Subject: New entry-level robot vacuum cleaner, 60,000 a year

Hello,

We build small floor-care appliances and sell them to several retail brands, each with its own colours. We now need a robot vacuum cleaner for hard floors and short carpet, started with one button. It need not map the home. Factory cost should stay under 50 US dollars, without the dock.

It must run under furniture 100 mm off the floor, and drive into a 420 mm gap between chair legs and turn round there. Soft parts that only brush the furniture don't count, but sweeping should reach at least 30 mm past the body to clean along skirting. Mass without dust: 2.7 kg at most. It should travel at 0.25 m/s or more, cross 8 mm door bars, stop at stairs, and notice furniture with a touch of less than 5 N.

Ratings for the box are 14.4 V, 28.8 W, 1,300 Pa of suction and 1.1 hours on a charge. It holds 0.35 litre of dust, about 0.1 kg, and must not spill it when the user takes it out. Hair has to come out of everything that turns without tools, and noise should stay below 65 dB(A).

It must work with our existing dock. That has two sprung contacts 60 mm apart across the robot, 50 mm in from its front stop, for plates 8 to 10 mm above the floor, and a 38 kHz infrared beacon. Dock and wall adapter give 19 V, 0.6 A; the adapter's plug is 5.5 x 2.1 mm. A full charge may take 6 hours. IEC 60335-2-2 applies, and the battery must not be reachable without a tool.

We have our own moulding, press, paint and board assembly lines. Nearby suppliers do turning, cold heading, die casting, extrusion, sintering, springs, rubber, foam, sheet cutting, tube work and machining.

Please send us a design we can tool.

Regards,
Product management, floor care

**Design reasoning**

**What the gap and the furniture leave me**

The 420 mm gap settles the plan. A body with a square front reaches edges better, but its corners swing. If they stand as far ahead of the axle as they stand aside, the half width can be only 210/√2 = 148 mm. My wheel modules already reach 156 mm from the centre line, which leaves nothing for a shell or a moving bumper. So the body is round, with two driven wheels and a caster in front. The bumper's rail has a radius of 169 mm and its centre lies 14.5 mm ahead of the axle, so the robot turns in 2 x (169 + 14.5) = 367 mm.

For height, the lid lies at 78 mm. Only a small turret for the dock's beacon rises above it, to 88 mm.

I plan on 2.4 kg plus 0.1 kg of dust, or 24.5 N. The battery lies crosswise just behind the caster, and bin and blower lie behind the axle. I estimate 6 N on the caster, which leaves (24.5 - 6)/2 = 9.2 N on each wheel.

**Wheels that drop, and motors that don't hit the bin**

The obvious drive is a motor in line with the axle. A suitable 24.4 mm motor with its encoder is 36 mm long. Starting at the tyre's inner face, 112 mm out, it would end at 76 mm, inside the corner of a bin that reaches 85 mm, and that is before any gearbox. I therefore put the motor crosswise ahead of the tyre and let the gear arm swing about the motor's own axis. Three spur stages, 10:44, 12:44 and 12:48, give 64.5 to 1 along a 48.3 mm arm. With the 64 mm tyre and 5,600 rpm, the speed is 0.29 m/s.

To climb an 8 mm bar, a wheel turns about the bar's edge. The lever is √(32² - 24²) = 21 mm, so it needs 9.2 N x 21 mm = 0.19 N m. The driver limits each motor to 10 mN m. At 90 % a stage the wheel gets 0.010 x 64.5 x 0.73 = 0.47 N m. A stalled motor draws 1.1 A at 12 V against the 0.65 A limit, so without the limit the last gears would see about 1.7 times that torque, and more on a full battery.

The wheel is a cup that closes round the arm's bearing boss. The tyre's middle plane then falls within the length of the inboard bush, and the load has no overhang.

A spring pulls the arm down with about 9.7 N on a 30 mm lever, which is 6 N at the wheel. That is less than the wheel's load on purpose. The arm rests on a stop, and the roller keeps its height over the floor. If the floor falls away, the wheel follows for 22 mm and a switch reports it.

**Lifting dirt and keeping it**

Each side brush turns at about 180 rpm through two gear stages and sweeps dirt inward. Its tips reach about 36 mm past the bumper, measured diagonally ahead. A bristle roller lifts the dirt, and its tips press 0.5 mm into the floor. A motor on the end of the roller would start at 74 mm from the centre line and end at 112 mm, but the wheel housing begins at 108.5 mm. It would also turn at the full 5,000 rpm. A toothed belt with 15 and 55 teeth solves both: the motor sits ahead of and above the roller, and the roller turns at 1,360 rpm with 0.011 x 3.67 x 0.92 = 0.037 N m. The price is under the belly. The large pulley reaches down to 6.4 mm above the floor, so the chassis bulges there to 4.2 mm. I ramp the bulge and the roller guard fore and aft.

The bin stands directly behind the roller and lifts out through the lid. A bin drawn out at the tail would need a duct past the blower. Mine comes out upright, with a rubber flap behind its inlet and a gasketed cover. The catches in front and the hinges behind stand at different places across, so it fits only one way round. The space ahead of and beside the filter averages 6,800 mm² over 51 mm of depth: 0.347 litre.

The blower is a bought 15 W centrifugal unit rated at 1,300 Pa. It hangs on three rubber grommets to keep its hum out of the deck. Walls in deck and chassis keep the exhaust behind the vents.

**Touch, stairs and dock**

The bumper slides 4 mm rearward and turns 0.6° each way about a peg at the nose. A double leaf spring of about 2 N returns it, and four microswitches read it. Ten infrared sensors look out through its dark band.

Five more look down. The one at the nose is 149.5 mm ahead of the centre and the caster touches the floor at 114 mm, so at full speed there is 0.12 s to stop. Each lamp and each receiver has its own black chamber and pane, so only the floor can pass light between them.

The charging plates lie 60 mm apart, 50.5 mm behind the rail and 8.8 mm up. The 5.5 x 2.1 socket is on the left side.

**Making 60,000 for the price**

At this volume almost every large piece is an ABS moulding. The brands want their own colours, so I paint only the top shell, bezel, bumper and bumper cap; every other moulding has its colour in the plastic. The bin is clear polycarbonate, so that the user sees how full it is on lifting it out.

The cost target decides the drives. The wheels, brushes and roller use five brushed motors. Apart from the small brass pinions on the motors, their gears and the large pulley are moulded acetal. Only the blower is brushless. Cost also decides the axles and the caster stem, which are cold-headed steel, not turned. The flat panes of the drop sensors are cut from sheet. Thread-forming screws of two diameters hold nearly all the housings, so the mouldings need no inserts.

Controller, charger and motor drivers sit on one main board above caster and battery, with sockets round its edges. Leads to bumper and button have loops, so they can be plugged in before those parts go on. The rocker switch cuts every drive, and the charger sits ahead of it.

Wheel, brush and roller drives are built and greased as modules, then screwed into the chassis from above. The deck carries blower, lid, shell and bezel, and eight screws from below close it. The bumper follows, then battery, roller, guard, caster and brushes. In use, the guard unsnaps, the roller lifts out, and caster and side brushes pull off by hand. The battery is behind a door with two screws.

**Check against the brief**

- One button: met, it is in the lid. Hard floors and short carpet: pick-up and drag are to be tested.
- Furniture height 100 mm: met, 88 mm.
- Turning in 420 mm: met, 367 mm.
- Sweeping reach 30 mm: met diagonally ahead, about 36 mm; missed straight to the side, where the tips pass the rail by only 3 mm, just enough to touch the skirting. Tufts 27 mm longer would run into the drive wheels. Question to the buyer: is the diagonal reach enough?
- Mass 2.7 kg: 2.4 kg is my estimate; to be weighed.
- Speed 0.25 m/s: met, 0.29 m/s at the motor's rating.
- Door bars of 8 mm: the torque suffices, 0.47 against 0.19 N m. Without a run-up the tyres also need a friction of 21/24 = 0.88 at the bar's edge, which is a lot. Whether they grip, and whether guard, scraper screws, brush hubs, bulge and caster fork slide over, is to be tested.
- Stairs: to be tested. The echo over dark floors will be weak, so a threshold that still tells them from a drop has to be worked out.
- Touch below 5 N: to be tested; the spring gives about 2 N before the switches add theirs.
- 14.4 V: met. 28.8 W and 1,300 Pa: to be tested; the pressure is the blower's rating, not yet a reading at the mouth.
- 1.1 hours: 14.4 V x 2.5 Ah / 28.8 W = 1.25 hours with a new pack. That hangs on the draw, which may be 36 Wh / 1.1 h = 32.7 W at most and has yet to be measured. Cells of 2.0 Ah would hold 28.8 Wh and last only 1.0 hour.
- Dust, 0.35 litre: missed in use; met only as a rounded gross volume, 0.347 litre. Flap and filter need free space, so what it holds in use is less and is to be tested. The bin must grow toward the wheel housings by what that test finds lacking; whether the gap there, which also carries leads, is wide enough is still to be checked.
- No spill on removal: to be tested with fine dust.
- Hair removal without tools: roller and side brushes come out by hand; whether wound hair then pulls off them is to be tested. The caster pulls out, but its wheel stays in the fork on a pressed pin and has to be picked clean. Missed for the drive wheels, which are pressed onto their axles and don't come off. The caster wheel's pin must snap into the fork, to come out by hand. The fork is too solid round the pin to yield, so spring lips that let go by hand and still hold over door bars have to be worked out and tried. Question to the buyer: may the drive wheels be exempt? Their housings leave no room to slide them off.
- Noise: to be tested.
- Dock and adapter: contact places met, 60 mm apart, 50.5 mm in for the dock's 50 on plates 18 mm long, and 8.8 mm up within 8 to 10; homing to be tested.
- Charge in 6 hours: 2.5 Ah at 0.5 A is 5 hours plus the taper; to be tested.
- IEC 60335-2-2: to be tested. Battery behind a tool: met.
- Cost below 50 US dollars: not costed; parts and assembly must be priced before release. Brushed motors, moulded gears, headed axles and cut panes serve it.

Two weak spots stay open. The wheels press with 6 N or less once an arm leaves its stop, so grip falls over a dip. And the bulge under the pulley costs more than half of the belly's 10 mm clearance. If the robot sticks on a door bar, the wheel springs must pull harder or the bulge needs longer ramps.

**Side reach, bin and hair still fall short**

The model below still has the narrower bin and the pressed caster pin. Bin, caster fork and the buyer's two answers hold up its release, because they decide moulds. The missing costing holds it up too.

design.py (build123d, millimetres) builds the pieces and their assembly, and ends with product, the parts list, where each made piece names the folder of its shop programs. Part 1 of 4:

FILE: design.py
"""Robot vacuum cleaner. The nose points to -x, the right side is +y; of two copies, the first is the left one."""
import functools
import math

from build123d import *


# Mouldings and their screws
DRAFT, RIB_DRAFT, CORE_DRAFT, GRIP = 1, 0.5, 0.6, 2.8
WALL, THIN, RIB = 2.5, 2, 1.6
SEAM_GAP = 0.3
BIG_BOSS, BIG_PILOT, BIG_HOLE = 6, 2.3, 3.2  # for 2.9 mm thread-forming screws
BOSS, PILOT, HOLE = 4.8, 1.7, 2.4  # for 2.2 mm thread-forming screws
HEAD_SHARE = 0.83  # height of their heads, in diameters
PIN, PEG = 2, 1.9
KNURL, SEAT_OVER = 0.1, 0.02  # a pin is knurled at one end only; that end and its seat are so much larger than the ground journal
PIN_PRESS, PIN_SLIP, PIN_RUN = PIN + SEAT_OVER, PIN + 0.06, PIN + 0.12

# Skin
BELLY, TOP = 10, 78
FLOOR = BELLY + WALL
SHELL_R, CAP_R, CREASE_Z = 164.1, 166, 60
DOME = [(0.8, 62.2), (4.5, 65.6), (14, 69.9), (29, 72.8), (54, 74.6)]  # distance in from the rim, height
SEAM = [(52, 46.5), (92, 24)]  # the painted shell sweeps down between these corners
TAIL_X, TAIL_R, TAIL_SLOPE = -25, 152, 0.135  # the belly rises outside this circle
NOSE_X, NOSE_SLOPE = -133, 0.13
SKID, SKID_SLOPE = [(NOSE_X, 21), (-156, 11.5)], 0.1  # a facet ahead of the caster rises less
SPLIT_X, SPLIT_SLANT = 2.5, 28  # where the shell ends at the rim, and its edge's slant
VENT_TOP, VENT_STEP, VENT_H, VENT_PITCH, VENT_SPAN = 51, 5.5, 2.2, 8.8, 6.8  # pitch and span in degrees
VENT_ROWS = [9, 10, 9, 8, 7]
# Outlines with bowed sides: front x, rear x, half width, radii of the front, side and rear bows, radii of the front and rear corners
LID = (-108.5, 91.5, 105.5, 410, 400, 290, 30, 31)
BEZEL = (-125.5, 120.5, 121, 440, 480, 480, 39, 37)
WIDEST_X = -4
BEZEL_SKIN = [(0.01, 73.5), (0.08, 74.7), (0.22, 74.9), (0.45, 75.5), (0.75, 76.8), (1, 77.3)]  # share of the way to the lid, height
LID_GAP, CAP_GAP = 0.9, 6

# Chassis
FRONT_X, FRONT_R, FLANGE_R, FLANGE_Z, FLANGE_TOP = 5, 156.5, 163, 17.3, 19.5
CHASSIS_PARTING = (FLANGE_Z + FLANGE_TOP) / 2
WELLS, WELL_D, WELL_TOP = [(-136.5, 46.5), (-65.5, 97.5), (53.5, 124), (126, 68.5)], 8.4, 50
DIMPLES, DIMPLE_D, CROSS_AT, CROSS_D = [(37, 86), (34, 40), (54, 49)], 7.5, (90, 73), 14
SCOOP, GUARD_NOTCH, NOTCH_RAMP = (-103.5, 26), (-28, -6.5), (18, 1.3)  # finger scoops by the battery door; the guard's notch, and the length and height of the ramps beside it
TAIL_RIBS_X, TAIL_RIBS_Y, TAIL_RIB, TAIL_RIB_TOP = [82, 99, 116, 140], [10, 30, 52, 82, 97, 112], 2.1, 31
EXHAUST_X, EXHAUST_Y, EXHAUST_R = (74, TAIL_RIBS_X[0]), (TAIL_RIBS_Y[3], TAIL_RIBS_Y[-1]), 161.3  # walls from the bin's well to the shell keep the blower's air behind the vents
DISH_R, DISH_FLAT_R, DISH_DEPTH = 30, 15, 3.5
DROPS = [(149.5, 180), (149.5, -121.5), (149.5, 121.5), (149, -60.7), (149, 60.7)]  # radius and bearing of the drop sensors
DROP_Z, DROP_H, DROP_NOSE, PANE, PANE_Y, PANE_Z = 14, 8, 1.4, (3.6, 6.6, 1), 4.2, -0.6
SENSOR_L, SENSOR_W, SENSOR_T = 20, 8, 1
PAD_X, PAD_Y, PAD_L, PAD_W, PAD_T, PAD_Z, PAD_SEAT, PAD_SCREW_X = -122, 30, 18, 15, 0.4, 8.8, 17.5, -108.5
PAD_LEG, PAD_FLANGE, PAD_LEAD = 5, 3.5, (1, 5)
PAD_HOOK, PAD_HOOK_Z = (4, 8), PAD_Z + PAD_LEG + 0.1  # a hook of the chassis backs each pad's front leg: length and width, and its underside
DOOR_X0, DOOR_X1, DOOR_Y, DOOR_SCREW, DOOR_TAB_Y, DOOR_TAB_W = -99, -51.5, 68, (-107.5, 53), 20, 9
BAY_X, BAY_L, BAY_W, BAY_TOP = -75.5, 38.6, 136.2, 35
BATTERY, BATTERY_PAD, BATTERY_PAD_T, BATTERY_PAD_WINDOW = (37.5, 135, 19.5), (30, 124, 3), 2, (19, 95)
BATTERY_RIDGE, BATTERY_RIBBON, RIBBON_Y = (16, 92, 2.5), (12, 50, 0.2), -30  # the ridge over the cells holds protection board and socket
CONTACT_Y, CONTACT_HOLE, CONTACT_PITCH, CONTACT_BLADE = -38, (6, 13), 2.5, (3, 0.5, 5)  # the pack's connector in the bay's roof
CONTACT_Z = BAY_TOP - THIN + BATTERY_RIDGE[2]
SWITCH_BEARING, SOCKET_BEARING, PORT_Z, PORT_R, ROCKER_TILT, SOCKET_HOLE = 70, -75, 28, 163.6, 10, 8.2
BOARD_X0, BOARD_X1, BOARD_Y, BOARD_Z, BOARD_T = -128, -69, 58, 45, 1.6
BOARD_SCREWS, BOARD_CORNER, BUZZER = [(-123.5, 15), (-73.5, 53.5)], 3, (-103, 33)
PLUGS = {  # the main board's sockets: x and y
    "socket": (-74, -43.5), "pads": (-74, -34.3), "battery": (-74, -21.5), "switch": (-74, -6), "button": (-74, 16), "blower": (-74, 29), "roller": (-74, 41), "receivers": (-123.5, 0),
    **{f"{hand} {name}": (x, side * y) for hand, side in (("left", -1), ("right", 1))
       for name, x, y in (("eyes", -123.5, 39.5), ("feelers", -123.5, 25), ("drops", -115, 53.5), ("brush", -100.5, 53.5), ("wheel", -87.3, 53.5))}}
HEAVY_PLUGS, CABLE_BEND, LEAD_PITCH = ("battery", "switch", "blower", "roller"), 3.4, 1.8  # sockets of 2.5 mm pitch; the radius of bends, in diameters
KEY_BOARD, KEY_LEAD, SENSOR_LEAD, SENSOR_LINK = (30, 45), (-12, 15), (0, -7), (0, 7.9)  # the button board's size, and where the leads are soldered in

# Deck, lid and button
DECK, DECK_FLAT_R, DECK_R, DECK_EDGE = 68, 142, 155, 61.5
DECK_UNDER = DECK - WALL
CUP_Z = 61.5  # the bosses of shell and bezel stand in cups of the deck
SHELL_BOSSES, BEZEL_BOSSES, STOP_BOSS = [(6, 150), (62, 132), (134, 47)], [(-109.5, 78), (-40, 112), (100, 62)], (-112.5, 25.5)
LID_T, LID_RIB, LID_OPEN, LID_PUSH, LID_POST_Y = 1.5, 3, 100, 0.4, 50  # in degrees: it stays open past the upright, and is pushed in to work the latch
HINGE, HINGE_Y, HINGE_R, HINGE_W, HINGE_PIN, NECK_R, NECK_T, LID_STOP = (-119, 70), 20, 2.7, 8, 2.5, 13, 3.8, (-109.6, 74.8)  # x and z of the axis and of the stop
LID_UNDER, LID_RIBS_X, LID_SPINES_Y = TOP - 2 * LID_T, [-30, 10], [-18.7, -14.5, 14.5, 18.7]
LIFT_SCREW, LIFT_PEG, LIFT_FOOT, LIFT_W, LIFT_R, LIFT_RISE, LIFT_FALL, LIFT_NOSE = (-60, 28), 6, 4.5, 9, 2, 14, 30, 3.5  # the lid's springs; rise and fall in degrees
LATCH_X, LATCH_L, LATCH_W, LATCH_DEPTH, LATCH_RISE, LATCH_PUSH, LATCH_SCREW, LATCH_EAR, STRIKER_HEAD = 85, 8, 9, 12, 3, 1.5, 8.5, 1.2, (4, 0.8)
BUTTON_X, RING_D, RING_BORE = -53.5, 24, 21
BUTTON_GAP, BUTTON_PLAY, BUTTON_RIB_D, BUTTON_RIBS = 0.4, 0.15, 1.2, range(30, 360, 60)  # the button slides on ribs, and its gate lies free between two of them
RING_FOOT, RING_FLOOR, BUTTON_SKIRT, BUTTON_SPRING = 70.3, 71.5, 73.1, (6.4, 0.45)  # heights, and the spring's diameter and wire
KEY_Z, KEY_SCREW_Y, KEY_T, KEY_H, KEY_STEM, KEY_TRAVEL, LAMP_R, LAMPS = 57, 18.5, 1.2, 9.5, 2.7, 0.25, 10.5, [55, 125, 235, 305]
BUTTON_TRAVEL = round(RING_FOOT - HEAD_SHARE * 2.2 - (KEY_Z + KEY_T + KEY_H) + KEY_TRAVEL, 2)  # the head of its screw clears the key by more than the pushed lid sinks

# Bumper
TRAVEL, SWAY, YAW = 4, 1.5, 0.6  # it gives way rearward; struck on a flank it turns by so many degrees, and its ends sway
GUIDE_X, GUIDE_D = -161.2, 3  # it turns about a peg in a slot at the nose
BUMPER_X, BUMPER_END, END_POST = -3.5, -4, 2.5  # centre of its circles, its two ends, and the painted edge there
SKIRT_R, RAIL_R, RAIL_Z, SHELF_Z, BAND_R, BAND_T, BAND_TOP, BUMPER_IN, BUMPER_TOP = 165.8, 169, 17, 29, 165.5, 1, 54, 162, 59
BAND_SWEEP = 90 + math.degrees(math.asin((BUMPER_END - END_POST - BUMPER_X) / BAND_R))
STRIP_Z, STRIP_SCREW_R, STRIP_SCREWS, STRIP_LUG = 14.2, 160, [16, 47, 78], (-20, 157.6, 3, 4)  # screws in degrees from the nose; a lug's inner front corner, length and width
STRIP_PAD, STRIP_PAD_D, STRIP_RIBS_X, STRIP_RIBS_Y = (-142.5, 76), 7.5, [-21, -17, -13, -9], 161.3
EYES, EYE_PITCH, EYE_R, EYE_Z = 10, 14, 157, 41  # obstacle sensors
DOCK_X, DOCK_BAFFLE = -157.5, 1.6  # faces of the two homing receivers, and the wall between them
FEELERS = [(-153, 26), (-142.5, 66)]  # tips of the ribs that slide on the flange; the inner pair works the nose's collision switches
END_RIB = (-27, 156)  # tips of the ribs that carry its ends on the flange, and so keep the lugs in their notches
FLANK_SWITCH = (-5.8, 155.4)  # the bumper's ends press these from the side
BUMPER_STOPS = [-18, 18]  # ribs in bumper and cap that end its travel
FEELER_GAP, LEVER_FREE, LEVER_TIP, LEVER_HINGE, SWITCH_T, SWITCH_PINS = 2.1, 7.8, 5.1, (-5.4, 5.3), 5.8, 6.5
LEAF_X, LEAF_Z, LEAF_H, LEAF_T, LEAF_FLAT, LEAF_L, LEAF_ANGLE, LEAF_SCREW = -151.3, 50, 5, 0.4, 12, 36, 12.5, (-138.5, 6)  # its tips bear on the wall between two windows
LEAF_R, LEAF_NECK, LEAF_CURL, LEAF_CURL_R, LEAF_TIP = 10, 0.6, 50, 3, 3
TURRET_X, TURRET_D, TURRET_BLEND, COLLAR_TOP, LENS_TOP, TURRET_TOP = -152, 20, 2.5, 79, 85.5, 88

# Gears: module, teeth of the pinion, teeth of the wheel
SHIFT, TIP_RELIEF, BACKLASH = 0.4, 0.15, 0.1  # in modules
PINION_W, PINION_BORE, MOTOR_SHAFT = 4, 2, 2.02  # the shaft is measured over its knurl
ARM_GEARS = [(0.5, 10, 44), (0.6, 12, 44), (0.6, 12, 48)]
BRUSH_GEARS = [(0.5, 10, 54), (0.5, 10, 56)]
THRUST_GAP, GEAR_GATE_R = 0.15, 3.5  # a gear is gated on its flat face, which a boss of the case or a bush holds clear

# Drive wheels. An arm has its origin on the motor's face, x toward the axle and z outward
PIVOT_X, PIVOT_Z, ARM_Y, TYRE_D, TYRE_W, TYRE_Z, RIM_D, TREADS, DROP_ANGLE = -37, 27, 131, 64, 18, -1, 56, 30, 26.5
GEAR_X = [sum(m * (a + b) / 2 for m, a, b in ARM_GEARS[:k + 1]) for k in range(3)]
ARM_L = GEAR_X[-1]
TILT = math.degrees(math.asin((TYRE_D / 2 - PIVOT_Z) / ARM_L))
AXLE_X = PIVOT_X + ARM_L * math.cos(math.radians(TILT))
WHEEL_RATIO = math.prod(b / a for _, a, b in ARM_GEARS)
NOSE_R, HEEL_R, ARM_WALL, ARM_DEPTH, SLEEVE_L, SLEEVE_DRAFT, JOURNAL_D = 14.4, 17.2, 1.8, 11.4, 20.1, 0.8, 27.2
ARM_W, ARM_PIN_L, PIVOT_PIN, PIVOT_PIN_L = ARM_DEPTH + ARM_WALL, 14, 4, 8
LOW_PLANE, HIGH_PLANE = (2.6, 6.6), (7.2, 10.6)
FIRST_WHEEL = (LOW_PLANE[0] + 0.4, LOW_PLANE[1] - 0.6)
ARM_EARS = [(12, 17.8), (35, -19.1), (64.5, 11.4)]
LUG, LUG_W, SPRING_Z, SPRING_D, SPRING_WIRE, SPRING_POST_X = (-7, 31), 3.4, 9.1, 5.8, 0.6, 27
LUG_D, SPRING_POST_D = 4, 4.2  # the spring's hooks lie round these
AXLE_D, AXLE_HEX, AXLE_HEAD_Z, BUSH_D, BUSH_L, AXLE_BOSS_Z = 5, 6, 7, 8, 5, -11.7
GEAR_BUSH_Z = LOW_PLANE[0] - THRUST_GAP - BUSH_L  # this bush stands proud of the arm's floor, and takes the axle gear's thrust
AXLE_SHANK, AXLE_SEAT, AXLE_HEAD = AXLE_D - 0.04, 4.5, (8, 1.6)  # the seat's knurl, 4.7 over its crests, passes the bushes
HOUSING_X0, HOUSING_X1, HOUSING_STEP_X, HOUSING_Y0, HOUSING_STEP_Y, HOUSING_Y1, ROOF_Z = -53, 44.5, 32, 110.5, 131.5, 145.5, 51
TYRE_SLOT = (-16, 38.5, HOUSING_Y0 + 0.9, ARM_Y - 0.3)  # where the tyre rises through the housing's roof
HOUSING_EARS = [(23, 103.5), (40, 103.5), (15, 152.5)]
COVER_SCREWS, COVER_SEAT = [(-68, 112), (-55.8, 135.5), (-10, 106.5)], 16
MOTOR_D, MOTOR_SCREW, WHEEL_MOTOR_L, BRUSH_MOTOR_L, ROLLER_MOTOR_D, ROLLER_MOTOR_L, MOTOR_SEAT = 24.4, 8.5, 30.8, 18, 27.7, 37.8, 1.5

# Caster
CASTER_X, CASTER_WELL_D, CASTER_ROOF = -122, 41, 30
FORK_D, TRAIL, CASTER_D, CASTER_W, CASTER_PIN, STEM_D, HOOD_Z = 39, 8, 22, 16, 2.5, 4, 23.5
STEM_HEAD, STEM_TOP, STEM_GROOVE = (6.8, 1.2), 41, (3.2, 36, 37.6)  # the groove's diameter and heights; the robot rests on the stem's rounded tip
SOCKET_D, SOCKET_Z, SOCKET_EAR, FINGER_Z, FINGER, FINGER_BEAD, FINGER_OPEN = 7, CASTER_ROOF - 1, 7.6, 32.5, (2.8, 0.9), (1.7, 37), 4.2  # the stem's bush: width and thickness of a finger, radius and height of its bead

# Side brushes. A gear case has its origin under the brush's axis, x toward the motor; its heights are those above the floor
BRUSH_AT, BRUSH_CASE_TURN, BRUSH_POSE, BRUSH_R = (-91, 99), 130, (-77, 45), 74
IDLER_X, BRUSH_MOTOR_X = [sum(m * (a + b) / 2 for m, a, b in BRUSH_GEARS[k:]) for k in (1, 0)]
BRUSH_RATIO = math.prod(b / a for _, a, b in BRUSH_GEARS)
CASE_Z, CASE_TOP, CASE_WALL, CASE_EARS, CASE_NECK_D, CASE_NECK_Z = 16, 24.3, 1.5, [-19, 47.6], 10, 12.5
IDLER_TOP = CASE_TOP - 0.5
HUB_D, HUB_Z, HUB_PARTING, HUB_TOP, HUB_ARM, HUB_SQUARE, HUB_BEAD_Z = 24, 4.5, 9.8, 11.5, 22, 5, 9
TUFT_D, TUFT_Z, TUFT_DROOP, TUFT_BEND, TUFT_ROOT = 3, 6.8, 8.5, 1.9, 7  # a tuft droops by so many degrees, and the floor bends it back
FELT = (13.5, 7.2)

# Roller
ROLLER_X, ROLLER_Z, CORE_D, CORE_BORE, CORE_HALF, ROLLER_HUB_Y = -19, 20, 22, 14.4, 68, 72.8
BRISTLES, BRISTLE_Y, BRISTLE_PITCH, BRISTLE_TWIST, BRISTLE_ROOT, BRISTLE_TIP = 12, 8, 5, 6, 7.2, ROLLER_Z + 0.5  # twist in degrees a tuft; the tips press on the floor
BLADE_L, BLADE_T, BLADE_Y, BLADE_SKEW, BLADE_ROOT, BLADE_TOP, BLADE_BOW = 60, 1.5, 35, 10, 8.2, 19.4, 1
HOOD_R, HOOD_WALL, HOOD_Y0, HOOD_Y1, BLOCK = 22, 2.2, -88.5, 74, 14
HOOD_EARS, HOOD_SCREW_X = [(-53.5, -80), (8, -99.5), (13.4, 84.5)], 26.8
GUARD_X0, GUARD_X1, GUARD_Y0, GUARD_Y1, GUARD_Z = -48.5, 16.5, -95, 79.5, 4.5
MOUTH_X0, MOUTH_X1, MOUTH_Y = -36, -2, 72.5
TUB_Y0, TUB_Y1, TUB_SEAM = -90, 76, (-42.3, 11.7, 0.8)  # a groove runs round the guard's tub: its inner edge in front and behind, and its width
CATCH_LEDGE = ROLLER_Z + HOOD_WALL + 0.05
CATCHES, CATCH_W, CATCH_PLAY = [(-45.6, 36, -1), (8.6, 46, 1)], 8, 2.4  # face of the arm, its place across, the way its barb points; the play lets the guard tilt off
ROLLER_PIN, ROLLER_PIN_L, ROLLER_PIN_HEAD, ROLLER_PIN_GRIP = 3, 15, (5, 1), 6  # its head keeps the bearing block on the roller
SCRAPER_X, SCRAPER_Z, SCRAPER_SCREWS = 8, 7, [19, 57.5]
BELT_PITCH, BELT_TEETH, BELT_W, BELT_Z, PULLEYS, BELT_BEARING = 1.5, 94, 4, 8.3, (55, 15), 45
BELT_C = 43.19  # centre distance that this belt sets; the motor's boss holds it
BELT_CASE_DEPTH, BELT_CASE_POSTS, ROLLER_MOTOR_SCREW, PULLEY_BUSH, PULLEY_SEAT = 14, [22, 52], 8, (8, 11, 6), 10.92

# Bin and air path
BIN_X0, BIN_X1, BIN_Y, BIN_R, BIN_Z, BIN_TOP, BIN_DRAFT, BIN_LIFT = 18, 75, 85, 14, 13, 66, 2, 70
BIN_X = (BIN_X0 + BIN_X1) / 2
COVER_Z, COVER_T, COVER_RIB, COVER_RIB_Y, COVER_GASKET, COVER_GASKET_W = 67.4, 1.8, 3.8, 57, 2, 3.5  # underside, plate, height and reach of its ribs; its gasket
COVER_TOP = COVER_Z + COVER_T
BIN_HINGE, BIN_HINGE_R, BIN_LUG_W, BIN_KEY_Z = (78, 68), 2.4, 4, 50  # the hinge's brackets reach down the rear wall, and key the bin
BIN_CATCH_Y, BIN_CATCH_W, BIN_CATCH_Z, BIN_BARB_W, BIN_CATCH_OUT, BIN_CATCH_OPEN = 52, 12, 56, 6, 5, 6  # a finger bends a catch by so many degrees
INLET, OUTLET = (36, 23, 40), (24, 49, 61)  # half width, sill, lintel
# Gaskets are of soft polyurethane sponge, 8 kPa at 25 % squeeze; those on which the bin slides have a slick film face
WINDOW_R, GASKET, GASKET_W, GASKET_FITTED, BLOWER_SEAL_D = 2, 3, 2, 2.25, 40
FLAP, FLAP_T, FLAP_ROOT, FLAP_OPEN = (39, 21, 48), 0.5, 42, 60
FILTER_X, FILTER_Y, FILTER_Z, FILTER, PREFILTER = 58.5, 43.9, (BIN_Z + THIN + COVER_Z) / 2, (84, 48, 8), (88, 48, 2)
FILTER_RIM, FILTER_RIM_W, FILTER_TAB = 3, 6, (8, 20, 1.5)
HANDLE_Y, HANDLE_Z, HANDLE_L, HANDLE_T, HANDLE_R, HANDLE_SCOOP = 40, 71.3, 25, 7, 12, 30
BLOWER_X, BLOWER_D, BLOWER_Z, BLOWER_TOP, BLOWER_EYE, BLOWER_EAR_R, BLOWER_EARS = 116, 72, 21, 44, 30, 42.5, [55, 128, -95]
DUCT_Z, DUCT_EAR_Z, DUCT_SCREW = 46, 57, (104, 31)
GROMMET_H, GROMMET_HOLE, SPIGOT_D = 6, 8, 6

# Pins: diameter, length, and length of the knurl, which lies in the one seat that holds the pin
PINS = {"Cover pin": (PIN, 2 * BIN_LUG_W, BIN_LUG_W), "Gear pin": (PIN, ARM_PIN_L, ARM_WALL), "Idler pin": (PIN, 10, CASE_WALL), "Pivot pin": (PIVOT_PIN, PIVOT_PIN_L, 3.4),
        "Lid pin": (HINGE_PIN, 2 * HINGE_W, 6), "Caster axle": (CASTER_PIN, 24, 3), "Roller pin": (ROLLER_PIN, ROLLER_PIN_L, ROLLER_PIN_GRIP)}

CUT, KEEP = Mode.SUBTRACT, Mode.INTERSECT
FAR = 200


def tan(degrees):
    return math.tan(math.radians(degrees))


def polar(r, degrees, at=(0, 0)):
    return at[0] + r * math.cos(math.radians(degrees)), at[1] + r * math.sin(math.radians(degrees))


def pair(*points):
    """Each point on the left, then on the right."""
    return [(x, side * y) for x, y in points for side in (-1, 1)]


def rect(x0, x1, y0, y1, r=0):
    with BuildSketch() as sketch:
        with Locations(((x0 + x1) / 2, (y0 + y1) / 2)):
            RectangleRounded(abs(x1 - x0), abs(y1 - y0), r) if r else Rectangle(abs(x1 - x0), abs(y1 - y0))
    return sketch.sketch


def rects(length, width, *points, r=0):
    with BuildSketch() as sketch:
        with Locations(*points):
            RectangleRounded(length, width, r) if r else Rectangle(length, width)
    return sketch.sketch


def discs(d, *points):
    with BuildSketch() as sketch:
        with Locations(*points or [(0, 0)]):
            Circle(d / 2)
    return sketch.sketch


def poly(*points, r=0):
    with BuildSketch() as sketch:
        Polygon(*points, align=None)
        if r:
            fillet(sketch.vertices(), r)
    return sketch.sketch


def link(a, ra, b, rb):
    """Two circles and the tangents between them."""
    way = math.degrees(math.atan2(b[1] - a[1], b[0] - a[0]))
    turn = math.degrees(math.acos((ra - rb) / math.dist(a, b)))
    a1, a2, b1, b2 = polar(ra, way + turn, a), polar(ra, way - turn, a), polar(rb, way + turn, b), polar(rb, way - turn, b)
    with BuildSketch() as sketch:
        with BuildLine():
            ThreePointArc(a1, polar(-ra, way, a), a2)
            Line(a2, b2)
            ThreePointArc(b2, polar(rb, way, b), b1)
            Line(b1, a1)
        make_face()
    return sketch.sketch


def merged(*outlines, less=(), within=None):
    with BuildSketch() as sketch:
        add(list(outlines))
        if less:
            add(list(less), mode=CUT)
        if within:
            add(within, mode=KEEP)
    return sketch.sketch


def prisms(outline, z0, z1, draft=DRAFT):
    """The outline, extruded from height z0 to z1; it narrows on the way."""
    faces = [face for part in (outline if isinstance(outline, list) else [outline]) for face in part.faces()]
    faces, rise = [face if face.normal_at().Z > 0 else -face for face in faces], Vector(0, 0, abs(z1 - z0))
    solids = [Solid.extrude_taper(face, rise, draft) if draft else Solid.extrude(face, rise) for face in faces]
    return [(solid if (solid.center().Z > 0) == (z1 > z0) else solid.mirror(Plane.XY)).moved(Pos(0, 0, z0)) for solid in solids]


def pad(outline, z0, z1, draft=DRAFT, mode=Mode.ADD):
    add(prisms(outline, z0, z1, draft), mode=mode)


def pocket(outline, z0, z1, draft=DRAFT):
    pad(outline, z0, z1, draft, CUT)


def pilots(d, points, mouth, floor):
    """Cored holes for thread-forming screws; their draft leaves d as the mean."""
    return prisms(discs(d + 0.08, *points), mouth, floor, CORE_DRAFT)


def bush_seat(d, at, mouth, floor, grip=GRIP):
    """A tapered lead-in, then a parallel band that grips a bush of diameter d."""
    band = floor + math.copysign(grip, mouth - floor)
    return turned((0, mouth), (d / 2 + 0.1, mouth), (d / 2 - 0.04, band), (d / 2 - 0.04, floor), (0, floor), at=at)


def parted(outline, z0, parting, z1, draft=DRAFT):
    """A body that is widest at its parting line."""
    return [low.fuse(high) for low, high in zip(prisms(outline, parting, z0, draft), prisms(outline, parting, z1, draft))]


def across(profile, y0, y1):
    """A profile in x and z, extruded from y0 to y1."""
    return [Solid.extrude((Plane.XZ.offset(-y0) * face), (0, y1 - y0, 0)) for face in profile.faces()]


def along(profile, x0, x1):
    """A profile in y and z, extruded from x0 to x1."""
    return [Solid.extrude((Plane.YZ.offset(x0) * face), (x1 - x0, 0, 0)) for face in profile.faces()]


def turned(*points, at=(0, 0)):
    """A section in radius and height, revolved about an upright axis."""
    with BuildPart() as body:
        with BuildSketch(Plane.XZ):
            Polygon(*points, align=None)
        revolve(axis=Axis.Z)
    return body.solid().moved(Pos(*at))


def placed(places, shapes):
    return [shape.moved(place) for place in places for shape in shapes]


def on_rim(r, bearing, z=0):
    """A place on the rim, x pointing outward."""
    return Location((*polar(r, bearing), z), (0, 0, bearing))


def mirrored(part, about=Plane.XZ):
    with BuildPart() as other:
        add(mirror(part, about, mode=Mode.PRIVATE))
    return other.part


# ---------------------------------------------------------------- skin

def bowed(sizes, grow=0):
    """The outline of lid or bezel: four bowed sides and four round corners."""
    front, rear, half, front_bow, side_bow, rear_bow, front_corner, rear_corner = sizes
    side, corners = Vector(WIDEST_X, half - side_bow), []
    for centre, bow, corner, way in ((Vector(rear - rear_bow, 0), rear_bow, rear_corner, -1), (Vector(front + front_bow, 0), front_bow, front_corner, 1)):
        a, b, d = bow - corner, side_bow - corner, side - centre
        turn = math.degrees(math.acos((a * a + d.length ** 2 - b * b) / (2 * a * d.length)))
        middle = centre + d.normalized().rotate(Axis.Z, -way * turn) * a
        end, flank = (middle - centre).normalized(), (middle - side).normalized()
        corners.append([middle + v.normalized() * (corner + grow) for v in (end, end + flank, flank)])
    right = [*corners[0], Vector(WIDEST_X, half + grow), *corners[1][::-1]]
    points = [*right, Vector(front - grow, 0), *[Vector(p.X, -p.Y) for p in right[::-1]], Vector(rear + grow, 0), right[0]]
    with BuildSketch() as sketch:
        with BuildLine():
            for k in range(0, len(points) - 1, 2):
                ThreePointArc(*points[k:k + 3])
        make_face()
    return sketch.sketch


@functools.cache
def dome(rim, inset=0):
    """The body of the top: a wall with draft, a small facet at the crease, and the crown."""
    crown = [(rim - inset - back, z - inset * (0.5 if k == 0 else 0.85 if k == 1 else 1)) for k, (back, z) in enumerate(DOME)]
    foot = rim - inset + CREASE_Z * tan(DRAFT)
    with BuildPart() as body:
        with BuildSketch(Plane.XZ):
            with BuildLine():
                Spline(*crown)
                Polyline(crown[-1], (0, crown[-1][1]), (0, 0), (foot, 0), (rim - inset, CREASE_Z), crown[0])
            make_face()
        revolve(axis=Axis.Z)
    return body.solid().moved(Pos(BUMPER_X, 0)) if rim == CAP_R else body.solid().rotate(Axis.Z, 180)


def below_seam(lift=0):
    """Side profile of all that lies under the seam between chassis and shell."""
    (x0, z0), (x1, z1) = SEAM
    with BuildSketch() as profile:
        Polygon((-FAR, -FAR), (FAR, -FAR), (FAR, z1 + lift), (x1, z1 + lift), (x0, z0 + lift), (-FAR, z0 + lift), align=None)
        fillet(profile.vertices().filter_by_position(Axis.X, x0 - 1, x0 + 1), 25)
        fillet(profile.vertices().filter_by_position(Axis.X, x1 - 1, x1 + 1), 70)
    return profile.sketch


def behind_split(x):
    """Plan of the rear half, whose edges slant out to the rim at x."""
    edge = [(x + (y - SHELL_R) * tan(SPLIT_SLANT), y) for y in (100, FAR)]
    return poly(*edge, (FAR, FAR), (FAR, -FAR), *[(x, -y) for x, y in edge[::-1]])


def vents():
    slots = []
    for row, count in enumerate(VENT_ROWS):
        for k in range(count):
            y0, y1 = [polar(SHELL_R, (k - (count - 1) / 2) * VENT_PITCH + end * VENT_SPAN / 2)[1] for end in (-1, 1)]
            z = VENT_TOP - row * VENT_STEP
            slots.append(rect(y0, y1, z - VENT_H / 2, z + VENT_H / 2, VENT_H / 2 - 0.2))
    return slots


def hanging_bosses(points, skin):
    """Screw bosses from under a skin down into the deck's cups."""
    with BuildPart() as bosses:
        pad(discs(BOSS + 0.4, *points), TOP, CUP_Z)
        add(skin, mode=KEEP)
        add(pilots(PILOT, points, CUP_Z, CUP_Z + 6), mode=CUT)
    return bosses.part


def make_top_shell():
    with BuildPart() as shell:
        add(dome(SHELL_R))
        add(dome(SHELL_R, WALL), mode=CUT)
        add(across(below_seam(), -FAR, FAR), mode=CUT)
        pad(behind_split(SPLIT_X - 0.7), BELLY, TOP, mode=KEEP)
        pocket(bowed(BEZEL, SEAM_GAP), DECK, TOP, 0)
        add([slot for vent in vents() for slot in along(vent, 100, FAR)], mode=CUT)
        add(hanging_bosses(pair(*SHELL_BOSSES), dome(SHELL_R, 1)))
    return shell.part


def bezel_section(share, z, grow=0):
    sizes = [a + (b - a) * share for a, b in zip(BEZEL, LID)]
    return bowed(sizes, LID_GAP * share + grow).face().moved(Pos(0, 0, z))


@functools.cache
def bezel_skin(inset=0):
    """A steep edge, a nearly flat band and a slope up to the lid; with inset, the room beneath."""
    with BuildPart() as body:
        if inset:
            loft([bezel_section(0, DECK - 1, -inset), bezel_section(0.01, 74.4 - inset, -inset), bezel_section(0.45, 75.2 - inset), bezel_section(1, BEZEL_SKIN[-1][1] - 0.8 * inset, -0.5)], ruled=True)
        else:
            loft([bezel_section(*row) for row in BEZEL_SKIN])
            loft([bezel_section(0, DECK), bezel_section(*BEZEL_SKIN[0])], ruled=True)
    return body.solid()


def make_bezel():
    with BuildPart() as bezel:
        add(bezel_skin())
        add(bezel_skin(THIN), mode=CUT)
        pocket(bowed(LID, LID_GAP - 0.1), DECK, TOP + 1, 0)
        pad(discs(BOSS + 0.4, *pair(*BEZEL_BOSSES)), BEZEL_SKIN[1][1] - 0.2, CUP_Z)
        pad(rects(2, 6, *pair((LID_STOP[0] - 1, HINGE_Y - 2))), TOP - 1.8, LID_STOP[1], 0)  # stops of the open lid, each with a rib to a screw of its own
        pad([rect(STOP_BOSS[0], LID_STOP[0] + 0.2, side * (HINGE_Y + 0.4), side * STOP_BOSS[1]) for side in (-1, 1)], TOP - 1.9, HINGE[1])
        pad(discs(BOSS + 0.4, *pair(STOP_BOSS)), TOP - 2.3, CUP_Z)
        add(pilots(PILOT, pair(*BEZEL_BOSSES, STOP_BOSS), CUP_Z, BEZEL_SKIN[1][1] - THIN), mode=CUT)
    return bezel.part


def make_lid_face():
    with BuildPart() as face:
        pad(bowed(LID), TOP - LID_T, TOP, 0)
        chamfer(face.faces().sort_by(Axis.Z)[-1].edges(), 0.4)
        pocket(discs(RING_D + 0.2, (BUTTON_X, 0)), DECK, TOP, 0)
    return face.part


def hinge_bores(d):
    return [bore for side in (-1, 1) for bore in across(discs(d, HINGE), side * (HINGE_Y - HINGE_W - 0.5), side * FAR)]


def gooseneck():
    """Side profile of the hinge arm. It loops under the bezel's lip, and its straight leg meets the bezel's stops when the lid is open."""
    stop = Vector(*LID_STOP) - Vector(*HINGE)
    leg = math.degrees(math.atan2(stop.Y, stop.X) - math.asin(HINGE_R / stop.length)) - LID_OPEN
    inner, outer, back, (x, z) = NECK_R, NECK_R + NECK_T, HINGE_R - NECK_T, HINGE
    knee, heel = [polar(r, leg + math.degrees(math.asin(aside / r)), HINGE) for r, aside in ((inner, HINGE_R), (outer, back))]
    with BuildSketch() as profile:
        with BuildLine():
            Polyline(heel, polar(back, leg + 90, HINGE), polar(HINGE_R, leg + 90, HINGE), knee)
            ThreePointArc(knee, polar(inner, leg / 2, HINGE), (x + inner, z))
            Polyline((x + inner, z), (x + inner + 0.1, LID_UNDER + LID_T), (x + outer + 0.2, LID_UNDER + LID_T), (x + outer, z))
            ThreePointArc((x + outer, z), polar(outer, leg / 2, HINGE), heel)
        make_face()
        for corner, radius in ((knee, 1), (heel, NECK_T)):
            fillet(profile.vertices().sort_by_distance(corner)[0], radius)
        add(discs(2 * HINGE_R, HINGE))
    return profile.sketch


def make_lid_frame():
    rim_z, top, (x, z) = LID_UNDER - LID_RIB, LID_UNDER + LID_T, HINGE
    with BuildPart() as neck:
        add(across(gooseneck(), -FAR, FAR))
        pad(rect(-FAR, 0, -HINGE_Y, HINGE_Y), TOP, LEAF_Z, RIB_DRAFT, KEEP)
        pocket(rect(-FAR, x + HINGE_R + 1, HINGE_W - HINGE_Y, HINGE_Y - HINGE_W), TOP, z - HINGE_R - 0.3, 0)  # leaves an eye at each end
    with BuildPart() as spines:  # they lead the hinge arm's moment into the lid
        pad([rect(x + NECK_R + THIN, LID_RIBS_X[1], y - RIB / 2, y + RIB / 2) for y in LID_SPINES_Y], LID_UNDER, DECK, RIB_DRAFT)
        add(across(poly((x, top), (x, DECK + 0.7), (-70, DECK + 0.9), (LID_RIBS_X[1], rim_z + 0.1), (LID_RIBS_X[1], top)), -FAR, FAR), mode=KEEP)
    with BuildPart() as frame:
        pad(merged(bowed(LID, -1), less=[rect(-FAR, x + NECK_R + 1.5, -HINGE_Y - 1, HINGE_Y + 1)]), LID_UNDER, top, 0)
        pad(merged(bowed(LID, -1.5), less=[bowed(LID, -2.7)], within=rect(LID[0] + 16, FAR, -FAR, FAR)), LID_UNDER, rim_z, 0)
        pad([rects(1, 200, *[(rib, 0) for rib in LID_RIBS_X]), rects(176, 1, *pair((-5, 60)))], LID_UNDER, rim_z, 0)  # ribs
        add([neck.part, *spines.solids()])
        add(hinge_bores(HINGE_PIN + 0.12), mode=CUT)
        pad(discs(5.6, (LATCH_X, 0)), LID_UNDER, rim_z, 0)  # socket for the latch's striker, whose head the lid's face shuts in
        pocket(discs(3.1, (LATCH_X, 0)), rim_z, top, 0)
        pocket(discs(STRIKER_HEAD[0] + 0.1, (LATCH_X, 0)), top, top - STRIKER_HEAD[1], 0)
        pocket(discs(RING_D + 2.4, (BUTTON_X, 0)), DECK, TOP, 0)
    return frame.part


LIFT_L = (LID_UNDER - DECK - LEAF_T - LIFT_R + polar(LIFT_R, LIFT_RISE)[0]) / polar(1, LIFT_RISE)[1] + LIFT_R * tan((LIFT_RISE + LIFT_FALL) / 2)


def make_lid_spring():
    crest = polar(LIFT_L, 180 - LIFT_RISE, (-LIFT_FOOT, 0))
    with BuildSketch() as section:
        with BuildLine():
            FilletPolyline(polar(LIFT_NOSE, 180 + LIFT_FALL, crest), crest, (-LIFT_FOOT, 0), (LIFT_PEG + 3, 0), radius=[LIFT_R, LIFT_R + LEAF_T])
            offset(amount=LEAF_T, side=Side.LEFT)
        make_face()
    with BuildPart() as spring:
        add(across(section.sketch, -LIFT_W / 2, LIFT_W / 2))
        pocket([discs(HOLE), discs(PEG + 0.2, (LIFT_PEG, 0))], 0, LEAF_T, 0)
    return spring.part


def make_light_ring():
    r, bore, flange = RING_D / 2, RING_BORE / 2, LID_UNDER + LID_T
    with BuildPart() as ring:  # a cup in the lid; its floor carries the button and gathers the lamps' light
        add(turned((bore + 0.1, TOP), (r, TOP), (r, flange), (r + 1, flange), (r + 1, LID_UNDER), (r, LID_UNDER), (r - 0.1, RING_FOOT),
                   (BOSS / 2 + 0.1, RING_FOOT), (BOSS / 2 + 0.1, RING_FLOOR), (bore, RING_FLOOR)))
    return ring.part


def make_button():
    r, rib_r = RING_BORE / 2 - BUTTON_GAP, RING_BORE / 2 - BUTTON_PLAY - BUTTON_RIB_D / 2
    with BuildPart() as button:
        add(turned((0, TOP), (r - 0.3, TOP), (r - 0.05, TOP - 0.3), (r, BUTTON_SKIRT), (r - 1.3, BUTTON_SKIRT), (r - 1.3, TOP - THIN), (0, TOP - THIN)))
        pad(discs(BUTTON_RIB_D, *[polar(rib_r, bearing) for bearing in BUTTON_RIBS]), BUTTON_SKIRT, TOP - THIN)
        pad(discs(BOSS), TOP - THIN, RING_FOOT)  # stem
        add(pilots(PILOT, [(0, 0)], RING_FOOT, TOP - THIN), mode=CUT)
    return button.part


def make_button_spring():
    d, wire = BUTTON_SPRING
    with BuildPart() as spring:
        pad(merged(discs(d), less=[discs(d - 2 * wire)]), 0, TOP - THIN - RING_FLOOR, 0)
    return spring.part


def bin_plan(grow=0):
    return rect(BIN_X0 - grow, BIN_X1 + grow, -BIN_Y - grow, BIN_Y + grow, BIN_R + grow)


def bin_wall(x, z):
    """Where a wall of the bin that has x at the rim lies at height z."""
    return x + (BIN_TOP - z) * math.copysign(tan(BIN_DRAFT), BIN_X - x)


def bin_well(grow, top, foot):
    """The well follows the bin, and flares at its ends."""
    sections = []
    for z in (foot, top):
        gap = grow + 0.6 - (BIN_TOP - z) * tan(BIN_DRAFT)
        half = BIN_Y + gap + 0.09 * (z - BIN_Z)
        sections.append(rect(BIN_X0 - gap, BIN_X1 + gap, -half, half, BIN_R + grow).face().outer_wire().moved(Pos(0, 0, z)))
    return Solid.make_loft(sections, ruled=True)


def deck_plate(top, bottom, grow=0):
    fall = DECK - DECK_EDGE
    return turned((0, top), (DECK_FLAT_R, top), (DECK_R + grow, top - fall), (DECK_R + grow, bottom - fall), (DECK_R - 1, bottom - fall), (DECK_FLAT_R + 1, bottom), (0, bottom))


def bin_pockets(wall=0):
    """Pockets of the well for the cover's catches in front and its hinges behind. They lie at different places across, so the bin goes in one way only."""
    gap, reach, swing = 0.8 + wall, 2 * BIN_HINGE[0] - BIN_X1, (COVER_Z - BIN_KEY_Z) * tan(BIN_CATCH_OPEN)
    front = [rect(BIN_X0 - BIN_CATCH_OUT - swing - gap, BIN_X0 + 3, y - BIN_CATCH_W / 2 - gap, y + BIN_CATCH_W / 2 + gap, gap) for y in (-BIN_CATCH_Y, BIN_CATCH_Y)]
    rear = [rect(BIN_X1 - 3, reach + gap, y - BIN_LUG_W - 0.2 - gap, y + BIN_LUG_W + 0.2 + gap, gap) for y in (-HANDLE_Y, HANDLE_Y)]
    return prisms([*front, *rear], DECK, BIN_KEY_Z - 0.5 - wall)


def tyre_slots(grow=0):
    x0, x1, y0, y1 = TYRE_SLOT
    return [rect(x0 - grow, x1 + grow, side * (y0 - grow), side * (y1 + grow), 1 + grow) for side in (-1, 1)]


def exhaust_walls(thickness):
    """Plan of the two walls; the deck has their upper part, and the chassis' ribs the lower."""
    (x0, x1), (y0, y1), half = EXHAUST_X, EXHAUST_Y, thickness / 2
    end = math.sqrt(EXHAUST_R ** 2 - (y1 + half) ** 2)
    corners = [(x0, y0 - half), (x1 + half, y0 - half), (x1 + half, y1 - half), (end, y1 - half), (end, y1 + half), (x1 - half, y1 + half), (x1 - half, y0 + half), (x0, y0 + half)]
    return both_sides(poly(*corners))


def blower_ears():
    return [polar(BLOWER_EAR_R, bearing, (BLOWER_X, 0)) for bearing in BLOWER_EARS]


def make_deck():
    cups, wells, keys, ears = pair(*SHELL_BOSSES, *BEZEL_BOSSES, STOP_BOSS), pair(*WELLS), pair((BUTTON_X, KEY_SCREW_Y)), blower_ears()
    (x, z), top_screws = HINGE, pair((LATCH_X, LATCH_SCREW), LIFT_SCREW)
    lug = merged(discs(2 * HINGE_R, HINGE), poly((x - HINGE_R, z), (x + HINGE_R, z), (x + HINGE_R + 0.1, DECK - 1), (x - HINGE_R - 0.1, DECK - 1)))
    grommet_top, mudguard_z, edge_z = BLOWER_TOP + (GROMMET_H - THIN) / 2, ROOF_Z + THIN + 0.3, DECK_EDGE - WALL
    with BuildPart() as exhaust:
        pad(exhaust_walls(TAIL_RIB), DECK, TAIL_RIB_TOP + 0.3, RIB_DRAFT)
        add(turned((0, DECK - 1), (DECK_FLAT_R, DECK - 1), (DECK_R, DECK_EDGE - 1), (DECK_R, edge_z), (FAR, edge_z), (FAR, 0), (0, 0)), mode=KEEP)
        pocket(rects(8, 5, (EXHAUST_X[1], EXHAUST_Y[0] + 8)), TAIL_RIB_TOP, TAIL_RIB_TOP + 5)  # way for the blower's lead
    with BuildPart() as underside:
        pad(discs(9.4, *cups), DECK, CUP_Z - THIN)
        pad(discs(BIG_BOSS + 0.4, *wells), DECK, WELL_TOP)
        pad(discs(SPIGOT_D + 1.8, *ears), DECK, grommet_top)
        pad(discs(SPIGOT_D, *ears), grommet_top, grommet_top - GROMMET_H + 0.2, RIB_DRAFT)
        pad(discs(BOSS + 0.3, *keys), DECK, KEY_Z + KEY_T)
        pad(discs(BOSS + 0.3, *pair(DUCT_SCREW)), DECK, DUCT_EAR_Z + THIN)
        pad(rects(LATCH_L + 3.2, LATCH_W + 3.2, (LATCH_X, 0), r=1.5), DECK, DECK - LATCH_DEPTH - 2)
        pad(discs(BOSS + 0.8, *top_screws), DECK, DECK - 8)
        pad(tyre_slots(2.1), DECK, mudguard_z, RIB_DRAFT)  # mudguards close the wheel housings over the tyres
        add([bin_well(THIN, DECK, FLOOR + 0.2), *bin_pockets(THIN)])
        add(deck_plate(DECK - 1, 0), mode=KEEP)
        for x, half, top in ((BIN_X0, INLET[0] + 4, INLET[2] + 4), (BIN_X1, OUTLET[0] + 5.5, DECK_UNDER)):  # the two ducts enter the well
            pocket(rects(9, 2 * half + 2 * (top - BELLY) * tan(DRAFT), (x - 0.5, 0)), BELLY, top)
    with BuildPart() as deck:
        add(deck_plate(DECK, DECK_UNDER))
        pad(merged(discs(2 * EXHAUST_R - 1.4), less=[discs(2 * DECK_R - 1)], within=rect(0, FAR, -EXHAUST_Y[1] - 1.5, EXHAUST_Y[1] + 1.5)), edge_z, edge_z + 1.8, 0)  # a lip out to the shell roofs the exhaust
        add([underside.part, *exhaust.solids()])
        add([bin_well(0, DECK + 1, BELLY), *bin_pockets()], mode=CUT)
        pocket(tyre_slots(0.3), mudguard_z, DECK - 1.5, RIB_DRAFT)
        pocket(discs(BOSS + 0.8, *cups), DECK, CUP_Z)
        pocket(discs(SPIGOT_D - 1.8, *ears), DECK, grommet_top + 6.5)
        pocket(discs(HOLE, *cups), CUP_Z, CUP_Z - THIN, 0)
        add([*pilots(BIG_PILOT, wells, WELL_TOP, DECK_UNDER), *pilots(BIG_PILOT, ears, grommet_top - GROMMET_H, grommet_top + 4.5), *pilots(PILOT, [*keys, *pair(DUCT_SCREW)], KEY_Z, DECK_UNDER)], mode=CUT)
        add(pilots(PILOT, top_screws, DECK, DECK - 6.7), mode=CUT)
        pad(discs(PEG, *pair((LIFT_SCREW[0] + LIFT_PEG, LIFT_SCREW[1]))), DECK, DECK + 1.5, 0)
        pad(discs(4, *pair((LATCH_X, LID_POST_Y))), DECK, LID_UNDER - LID_RIB - (LATCH_X + 1 - HINGE[0]) * tan(LID_PUSH), 0)  # the pushed lid ends on these
        pocket(rect(HINGE[0] - HINGE_R - 0.6, HINGE[0] + NECK_R + NECK_T + 0.7, -HINGE_Y - 0.15, HINGE_Y + 0.15), DECK, DECK_UNDER, 0)
        pocket(rects(LATCH_L + 0.2, LATCH_W + 0.2, (LATCH_X, 0)), DECK, DECK - LATCH_DEPTH - 0.4, RIB_DRAFT)
        pocket(discs(6, (BUTTON_X, 0), *[polar(LAMP_R, bearing, (BUTTON_X, 0)) for bearing in LAMPS]), DECK, DECK_UNDER, 0)  # for the key and its lamps
        pocket(discs(THIN, BUZZER, *[polar(4, bearing, BUZZER) for bearing in (90, 270)]), DECK, DECK_UNDER, 0)  # for the buzzer's sound
        pocket(rect(-FAR, TURRET_X + 9, -5, 5, 3), DECK + 1, BAND_TOP, 0)  # way for the turret's lead
        add([eye for side in (-1, 1) for eye in across(lug, side * (HINGE_Y + 0.15), side * (HINGE_Y + HINGE_W))])
        add(hinge_bores(HINGE_PIN + SEAT_OVER), mode=CUT)
    return deck.part


# ---------------------------------------------------------------- bumper

def front_half(x=BUMPER_END):
    return rect(-FAR, x, -FAR, FAR)


def strip_screws():
    return pair(*[polar(STRIP_SCREW_R, 180 - angle, (BUMPER_X, 0)) for angle in STRIP_SCREWS])


def eye_places():
    return [Pos(BUMPER_X, 0) * on_rim(EYE_R, 180 + (k - (EYES - 1) / 2) * EYE_PITCH) for k in range(EYES)]

def make_bumper():
    shelf_under, lean = SHELF_Z - THIN, (BUMPER_TOP - SHELF_Z) * tan(RIB_DRAFT + 0.1)
    wall_out, board_z = BAND_R - BAND_T - 0.05, EYE_Z - SENSOR_W / 2
    with BuildPart() as holder:  # a shaded pocket for an obstacle sensor
        pad(rects(7, 2.8, *pair((2, SENSOR_L / 2 + 0.3))), shelf_under, board_z + SENSOR_W + 1)
        pocket(rect(-0.1, SENSOR_T + 0.1, -SENSOR_L / 2 - 0.15, SENSOR_L / 2 + 0.15), board_z + SENSOR_W + 1, board_z, RIB_DRAFT)
    bosses = [Pos(BUMPER_X, 0) * on_rim(STRIP_SCREW_R, 180 + side * angle) * link((0, 0), BOSS / 2 + 0.4, (3, 0), 1.6) for angle in STRIP_SCREWS for side in (-1, 1)]
    with BuildPart() as bumper:
        add(turned((SKIRT_R - THIN, RAIL_Z), (SKIRT_R, RAIL_Z), (SKIRT_R - 0.15, SHELF_Z), (wall_out, SHELF_Z), (wall_out - lean, BUMPER_TOP),
                   (BUMPER_IN + lean, BUMPER_TOP), (BUMPER_IN, shelf_under), (SKIRT_R - THIN - 0.2, shelf_under), at=(BUMPER_X, 0)))
        add(parted(front_half(), BELLY, shelf_under, TOP), mode=KEEP)
        add(placed(eye_places(), holder.solids()))
        add(placed(eye_places(), prisms(rect(3, 12, -6.5, 6.5), BUMPER_TOP, board_z - 1, 3)), mode=CUT)  # windows behind the band
        add(placed(eye_places(), prisms(rect(SENSOR_T + 0.2, wall_out - EYE_R - 0.3, -0.8, 0.8), shelf_under, board_z + SENSOR_W + 1, RIB_DRAFT)))  # a wall parts each lamp from its receiver
        pocket(rect(-FAR, DOCK_X, -6.3, 6.3), BUMPER_TOP, board_z - 1, 3)  # window, baffle and seat of the homing receivers
        pad(rect(BUMPER_X - wall_out + 0.3, DOCK_X + 3.5, -DOCK_BAFFLE / 2, DOCK_BAFFLE / 2), shelf_under, board_z + SENSOR_W + 1, RIB_DRAFT)
        pad(rects(THIN, 10, (DOCK_X + 1.5, 0)), shelf_under, EYE_Z - 2.5, RIB_DRAFT)
        pad(bosses, shelf_under, RAIL_Z)
        pad([rect(BUMPER_X - math.sqrt((SKIRT_R - 1.2) ** 2 - y * y), x, y - 1.2, y + 1.2) for x, y in pair(*FEELERS)], shelf_under, FLANGE_TOP + 0.1)  # they slide on the chassis' flange
        pad([rect(x - 1.2, x + 1.2, y, math.copysign(math.sqrt((SKIRT_R - 1.2) ** 2 - (x - BUMPER_X) ** 2), y)) for x, y in pair(END_RIB)], shelf_under, FLANGE_TOP + 0.1)
        pad([rect(BUMPER_X - math.sqrt((SKIRT_R - 1.2) ** 2 - y * y), FRONT_X - math.sqrt(FLANGE_R ** 2 - (abs(y) - 1.1) ** 2) - TRAVEL + 0.04, y - 1.2, y + 1.2) for y in BUMPER_STOPS], shelf_under, RAIL_Z, RIB_DRAFT)  # they meet its edge
        add(pilots(PILOT, strip_screws(), RAIL_Z, shelf_under - 1.2), mode=CUT)
    return bumper.part


def round_the_nose(section):
    """A section in radius and height, swept round the bumper from one painted edge to the other."""
    with BuildPart() as body:
        with BuildSketch(Plane.XZ.rotated((0, 0, 180 - BAND_SWEEP))):
            add(section)
        revolve(axis=Axis.Z, revolution_arc=2 * BAND_SWEEP)
    return body.solid().moved(Pos(BUMPER_X, 0))


def make_sensor_band():
    with BuildPart() as band:
        add(round_the_nose(rect(BAND_R - BAND_T, BAND_R, SHELF_Z, BAND_TOP)))
    return band.part


def make_bumper_rail():
    top, middle = SHELF_Z - 0.5, (RAIL_Z + SHELF_Z) / 2
    with BuildPart() as rail:
        add(round_the_nose(poly((SKIRT_R + 0.02, RAIL_Z), (RAIL_R - 1.2, RAIL_Z), (RAIL_R - 0.1, RAIL_Z + 1.5), (RAIL_R, middle), (RAIL_R - 0.1, top - 1.5), (RAIL_R - 1.2, top), (SKIRT_R - 0.12, top))))
        add(parted(poly(*pair((BUMPER_END, SKIRT_R + 0.9)), (-80, SKIRT_R + 16), (-FAR, FAR), (-FAR, -FAR), (-80, -SKIRT_R - 16)), BELLY, middle, TOP), mode=KEEP)  # its ends run out
    return rail.part


def make_bumper_cap():
    r = TURRET_D / 2
    with BuildSketch() as plan:
        add(rect(-FAR + 10, FAR - 10, -FAR + 10, FAR - 10))
        add([behind_split(BUMPER_END - 0.8), bowed(BEZEL, CAP_GAP)], mode=CUT)
        fillet([v for v in plan.vertices() if -40 < v.X < -15], 9)
    with BuildPart() as stops:  # they meet the deck's edge, and take a knock on the turret
        pad([rect(-FAR, -math.sqrt(DECK_R ** 2 - (abs(y) - 0.6) ** 2) - TRAVEL + 0.14, y - 0.8, y + 0.8) for y in BUMPER_STOPS], TOP, BUMPER_TOP + 0.2, RIB_DRAFT)
        add(dome(CAP_R, 1), mode=KEEP)
    with BuildPart() as cap:
        add(dome(CAP_R))
        add(turned((0, CREASE_Z), (r + 0.4, CREASE_Z), (r, COLLAR_TOP), (0, COLLAR_TOP), at=(TURRET_X, 0)))
        fillet([edge for edge in cap.edges() if edge.is_closed and CREASE_Z < edge.bounding_box().min.Z < edge.bounding_box().max.Z - 1], TURRET_BLEND)
        add(dome(CAP_R, 1.8), mode=CUT)
        add(stops.part)
        pad(plan.sketch, BAND_TOP, TURRET_TOP, mode=KEEP)
        add(turned((0, CREASE_Z), (r - RIB, CREASE_Z), (r - RIB - 0.3, COLLAR_TOP), (0, COLLAR_TOP), at=(TURRET_X, 0)), mode=CUT)
    return cap.part


def make_turret_lens():
    r = TURRET_D / 2
    with BuildPart() as lens:  # the hollow cone turns light from all round down to the receiver
        add(turned((r, COLLAR_TOP), (r - 0.1, LENS_TOP), (r - 3, LENS_TOP), (0.5, COLLAR_TOP + 2), (0, COLLAR_TOP + 2), (0, COLLAR_TOP), (3, COLLAR_TOP), (6.2, COLLAR_TOP + 2.5),
                   (6.4, COLLAR_TOP - 2), (r - RIB - 0.35, COLLAR_TOP - 2), (r - RIB - 0.35, COLLAR_TOP)))
        pad(rect(1.5, 4.5, -2.5, 2.5), COLLAR_TOP + 2, COLLAR_TOP - 3, 0)  # seat for the receiver
    return lens.part


def make_turret_cap():
    r = TURRET_D / 2 + 0.3
    with BuildPart() as cap:
        add(turned((0, TURRET_TOP), (r, TURRET_TOP), (r, LENS_TOP), (r - 3.4, LENS_TOP), (r - 4.8, LENS_TOP - 0.7), (0, LENS_TOP - 0.7)))
        fillet(cap.faces().sort_by(Axis.Z)[-1].edges(), 0.6)
    return cap.part


def drop_places():
    return [on_rim(r, bearing) for r, bearing in DROPS]


def drop_tower(grow=0):
    return rects(SENSOR_W + 3.2 + 2 * grow, SENSOR_L + 3.6 + 2 * grow, (0, 0), r=1.5 + grow)


def lug_outline(inward=0, rearward=0, outward=0):
    """The two lugs that hold the bumper back, or with the room for their moves the flange's notches."""
    x, y, length, width = STRIP_LUG
    return both_sides(rect(x, x + length + rearward, y - inward, y + width + outward))


def make_bumper_strip():
    towers = [(Pos(-x, 0) * place) * drop_tower(gap) for place, gap in zip(drop_places(), (0.5, SWAY, SWAY)) for x in (0, TRAVEL / 2, TRAVEL)]
    plan = merged(discs(2 * SKIRT_R, (BUMPER_X, 0)), less=[discs(2 * FRONT_R + 1.4, *pair((FRONT_X - TRAVEL, SWAY - 0.5))), *towers], within=front_half())
    with BuildPart() as strip:
        pad(plan, RAIL_Z, STRIP_Z, 0)
        pad([*lug_outline(), discs(GUIDE_D, (GUIDE_X, 0))], RAIL_Z, FLANGE_TOP - 0.1, 0)
        pad([discs(STRIP_PAD_D, *pair(STRIP_PAD)), rects(1.6, 5, *pair(*[(x, STRIP_RIBS_Y) for x in STRIP_RIBS_X]), r=0.5)], STRIP_Z, STRIP_Z - 0.4, 0)
        pocket(discs(HOLE, *strip_screws()), RAIL_Z, STRIP_Z, 0)
        pocket(discs(4.6, *strip_screws()), STRIP_Z, STRIP_Z + 1.2, 0)
    return strip.part


def make_bumper_spring():
    r, z0 = 4 * LEAF_T, LEAF_Z + 5 * LEAF_T + LEAF_NECK
    crest = polar(LEAF_L, 90 + LEAF_ANGLE, (LEAF_X, LEAF_FLAT))
    right = [(LEAF_X, LEAF_FLAT), crest, polar(LEAF_TIP, 90 + LEAF_ANGLE - LEAF_CURL, crest)]  # the tip curls back, so that a round slides on the wall
    with BuildSketch() as plan:
        with BuildLine() as face:
            FilletPolyline(*[(x, -y) for x, y in right[::-1]], *right, radius=[LEAF_CURL_R + LEAF_T, LEAF_R, LEAF_R, LEAF_CURL_R + LEAF_T])
            offset(amount=LEAF_T, side=Side.RIGHT)
        make_face()
    with BuildSketch() as foot:
        add(rect(LEAF_X, LEAF_SCREW[0] + 4, LEAF_Z, z0))
        fillet(foot.vertices().group_by(Axis.X)[0].sort_by(Axis.Y)[0], r + LEAF_T)
        add(rect(LEAF_X + LEAF_T, 0, LEAF_Z + LEAF_T, TOP, r), mode=CUT)
    with BuildPart() as spring:
        pad(plan.sketch, z0, z0 + LEAF_H, 0)
        add(across(foot.sketch, -LEAF_FLAT + 2, LEAF_FLAT - 2))
        pocket(discs(HOLE, *pair(LEAF_SCREW)), LEAF_Z, z0, 0)
    return spring.part


# ---------------------------------------------------------------- chassis

@functools.cache
def belly(inset=0):
    """All that lies above the belly: flat in the middle, rising at nose and tail, dished round the side brushes."""
    z, flare = BELLY + inset, (DISH_R - DISH_FLAT_R) / DISH_DEPTH
    ramp = lambda slope: across(poly((NOSE_X + 10, z - 10 * slope), (-FAR, z + (NOSE_X + FAR) * slope), (-FAR, 0)), -FAR, FAR)
    with BuildPart() as body:
        add(turned((0, z), (TAIL_R, z), (FAR, z + (FAR - TAIL_R) * TAIL_SLOPE), (FAR, TOP), (0, TOP)).rotate(Axis.Z, 180).moved(Pos(TAIL_X, 0)))
        add(ramp(NOSE_SLOPE), mode=CUT)
        if not inset:
            pad(poly(*SKID, *[(x, -y) for x, y in SKID[::-1]]), z, FLANGE_Z, 0)
            add(ramp(SKID_SLOPE), mode=CUT)
        add([turned((0, z - 1), (DISH_R + flare, z - 1), (DISH_FLAT_R, z + DISH_DEPTH), (0, z + DISH_DEPTH), at=at) for at in pair(BRUSH_AT)], mode=CUT)
    return body.solid()


@functools.cache
def tray(inset=0):
    """The chassis' outer body, or with inset the room in it. The front half is smaller, to leave the bumper its travel."""
    r, lean = SHELL_R - 0.2 - inset, tan(DRAFT)
    with BuildPart() as body:
        with BuildSketch(Plane.YZ) as section:
            Polygon((0, BELLY - 1 + inset), (r - 0.1, BELLY - 1 + inset), (r + 45 * lean, 60), (0, 60), align=None)
            fillet(section.vertices().group_by(Axis.Y)[0].sort_by(Axis.X)[-1], 8 - inset)
        revolve(axis=Axis.Z)
        edge = [(SPLIT_X + inset + (1 if inset else 0.3), 0), (SPLIT_X + inset, CHASSIS_PARTING), (SPLIT_X + inset + (-1 if inset else 1) * 42 * lean, 61)]
        add(across(poly(*edge, (FAR, 61), (FAR, 0)), -FAR, FAR), mode=KEEP)
        top = 60 if inset else FLANGE_TOP
        add(turned((0, 0), (FRONT_R - inset - FLANGE_Z * lean, 0), (FRONT_R - inset + (top - FLANGE_Z) * lean, top), (0, top), at=(FRONT_X, 0)))
        add(belly(inset), mode=KEEP)
    return body.solid()
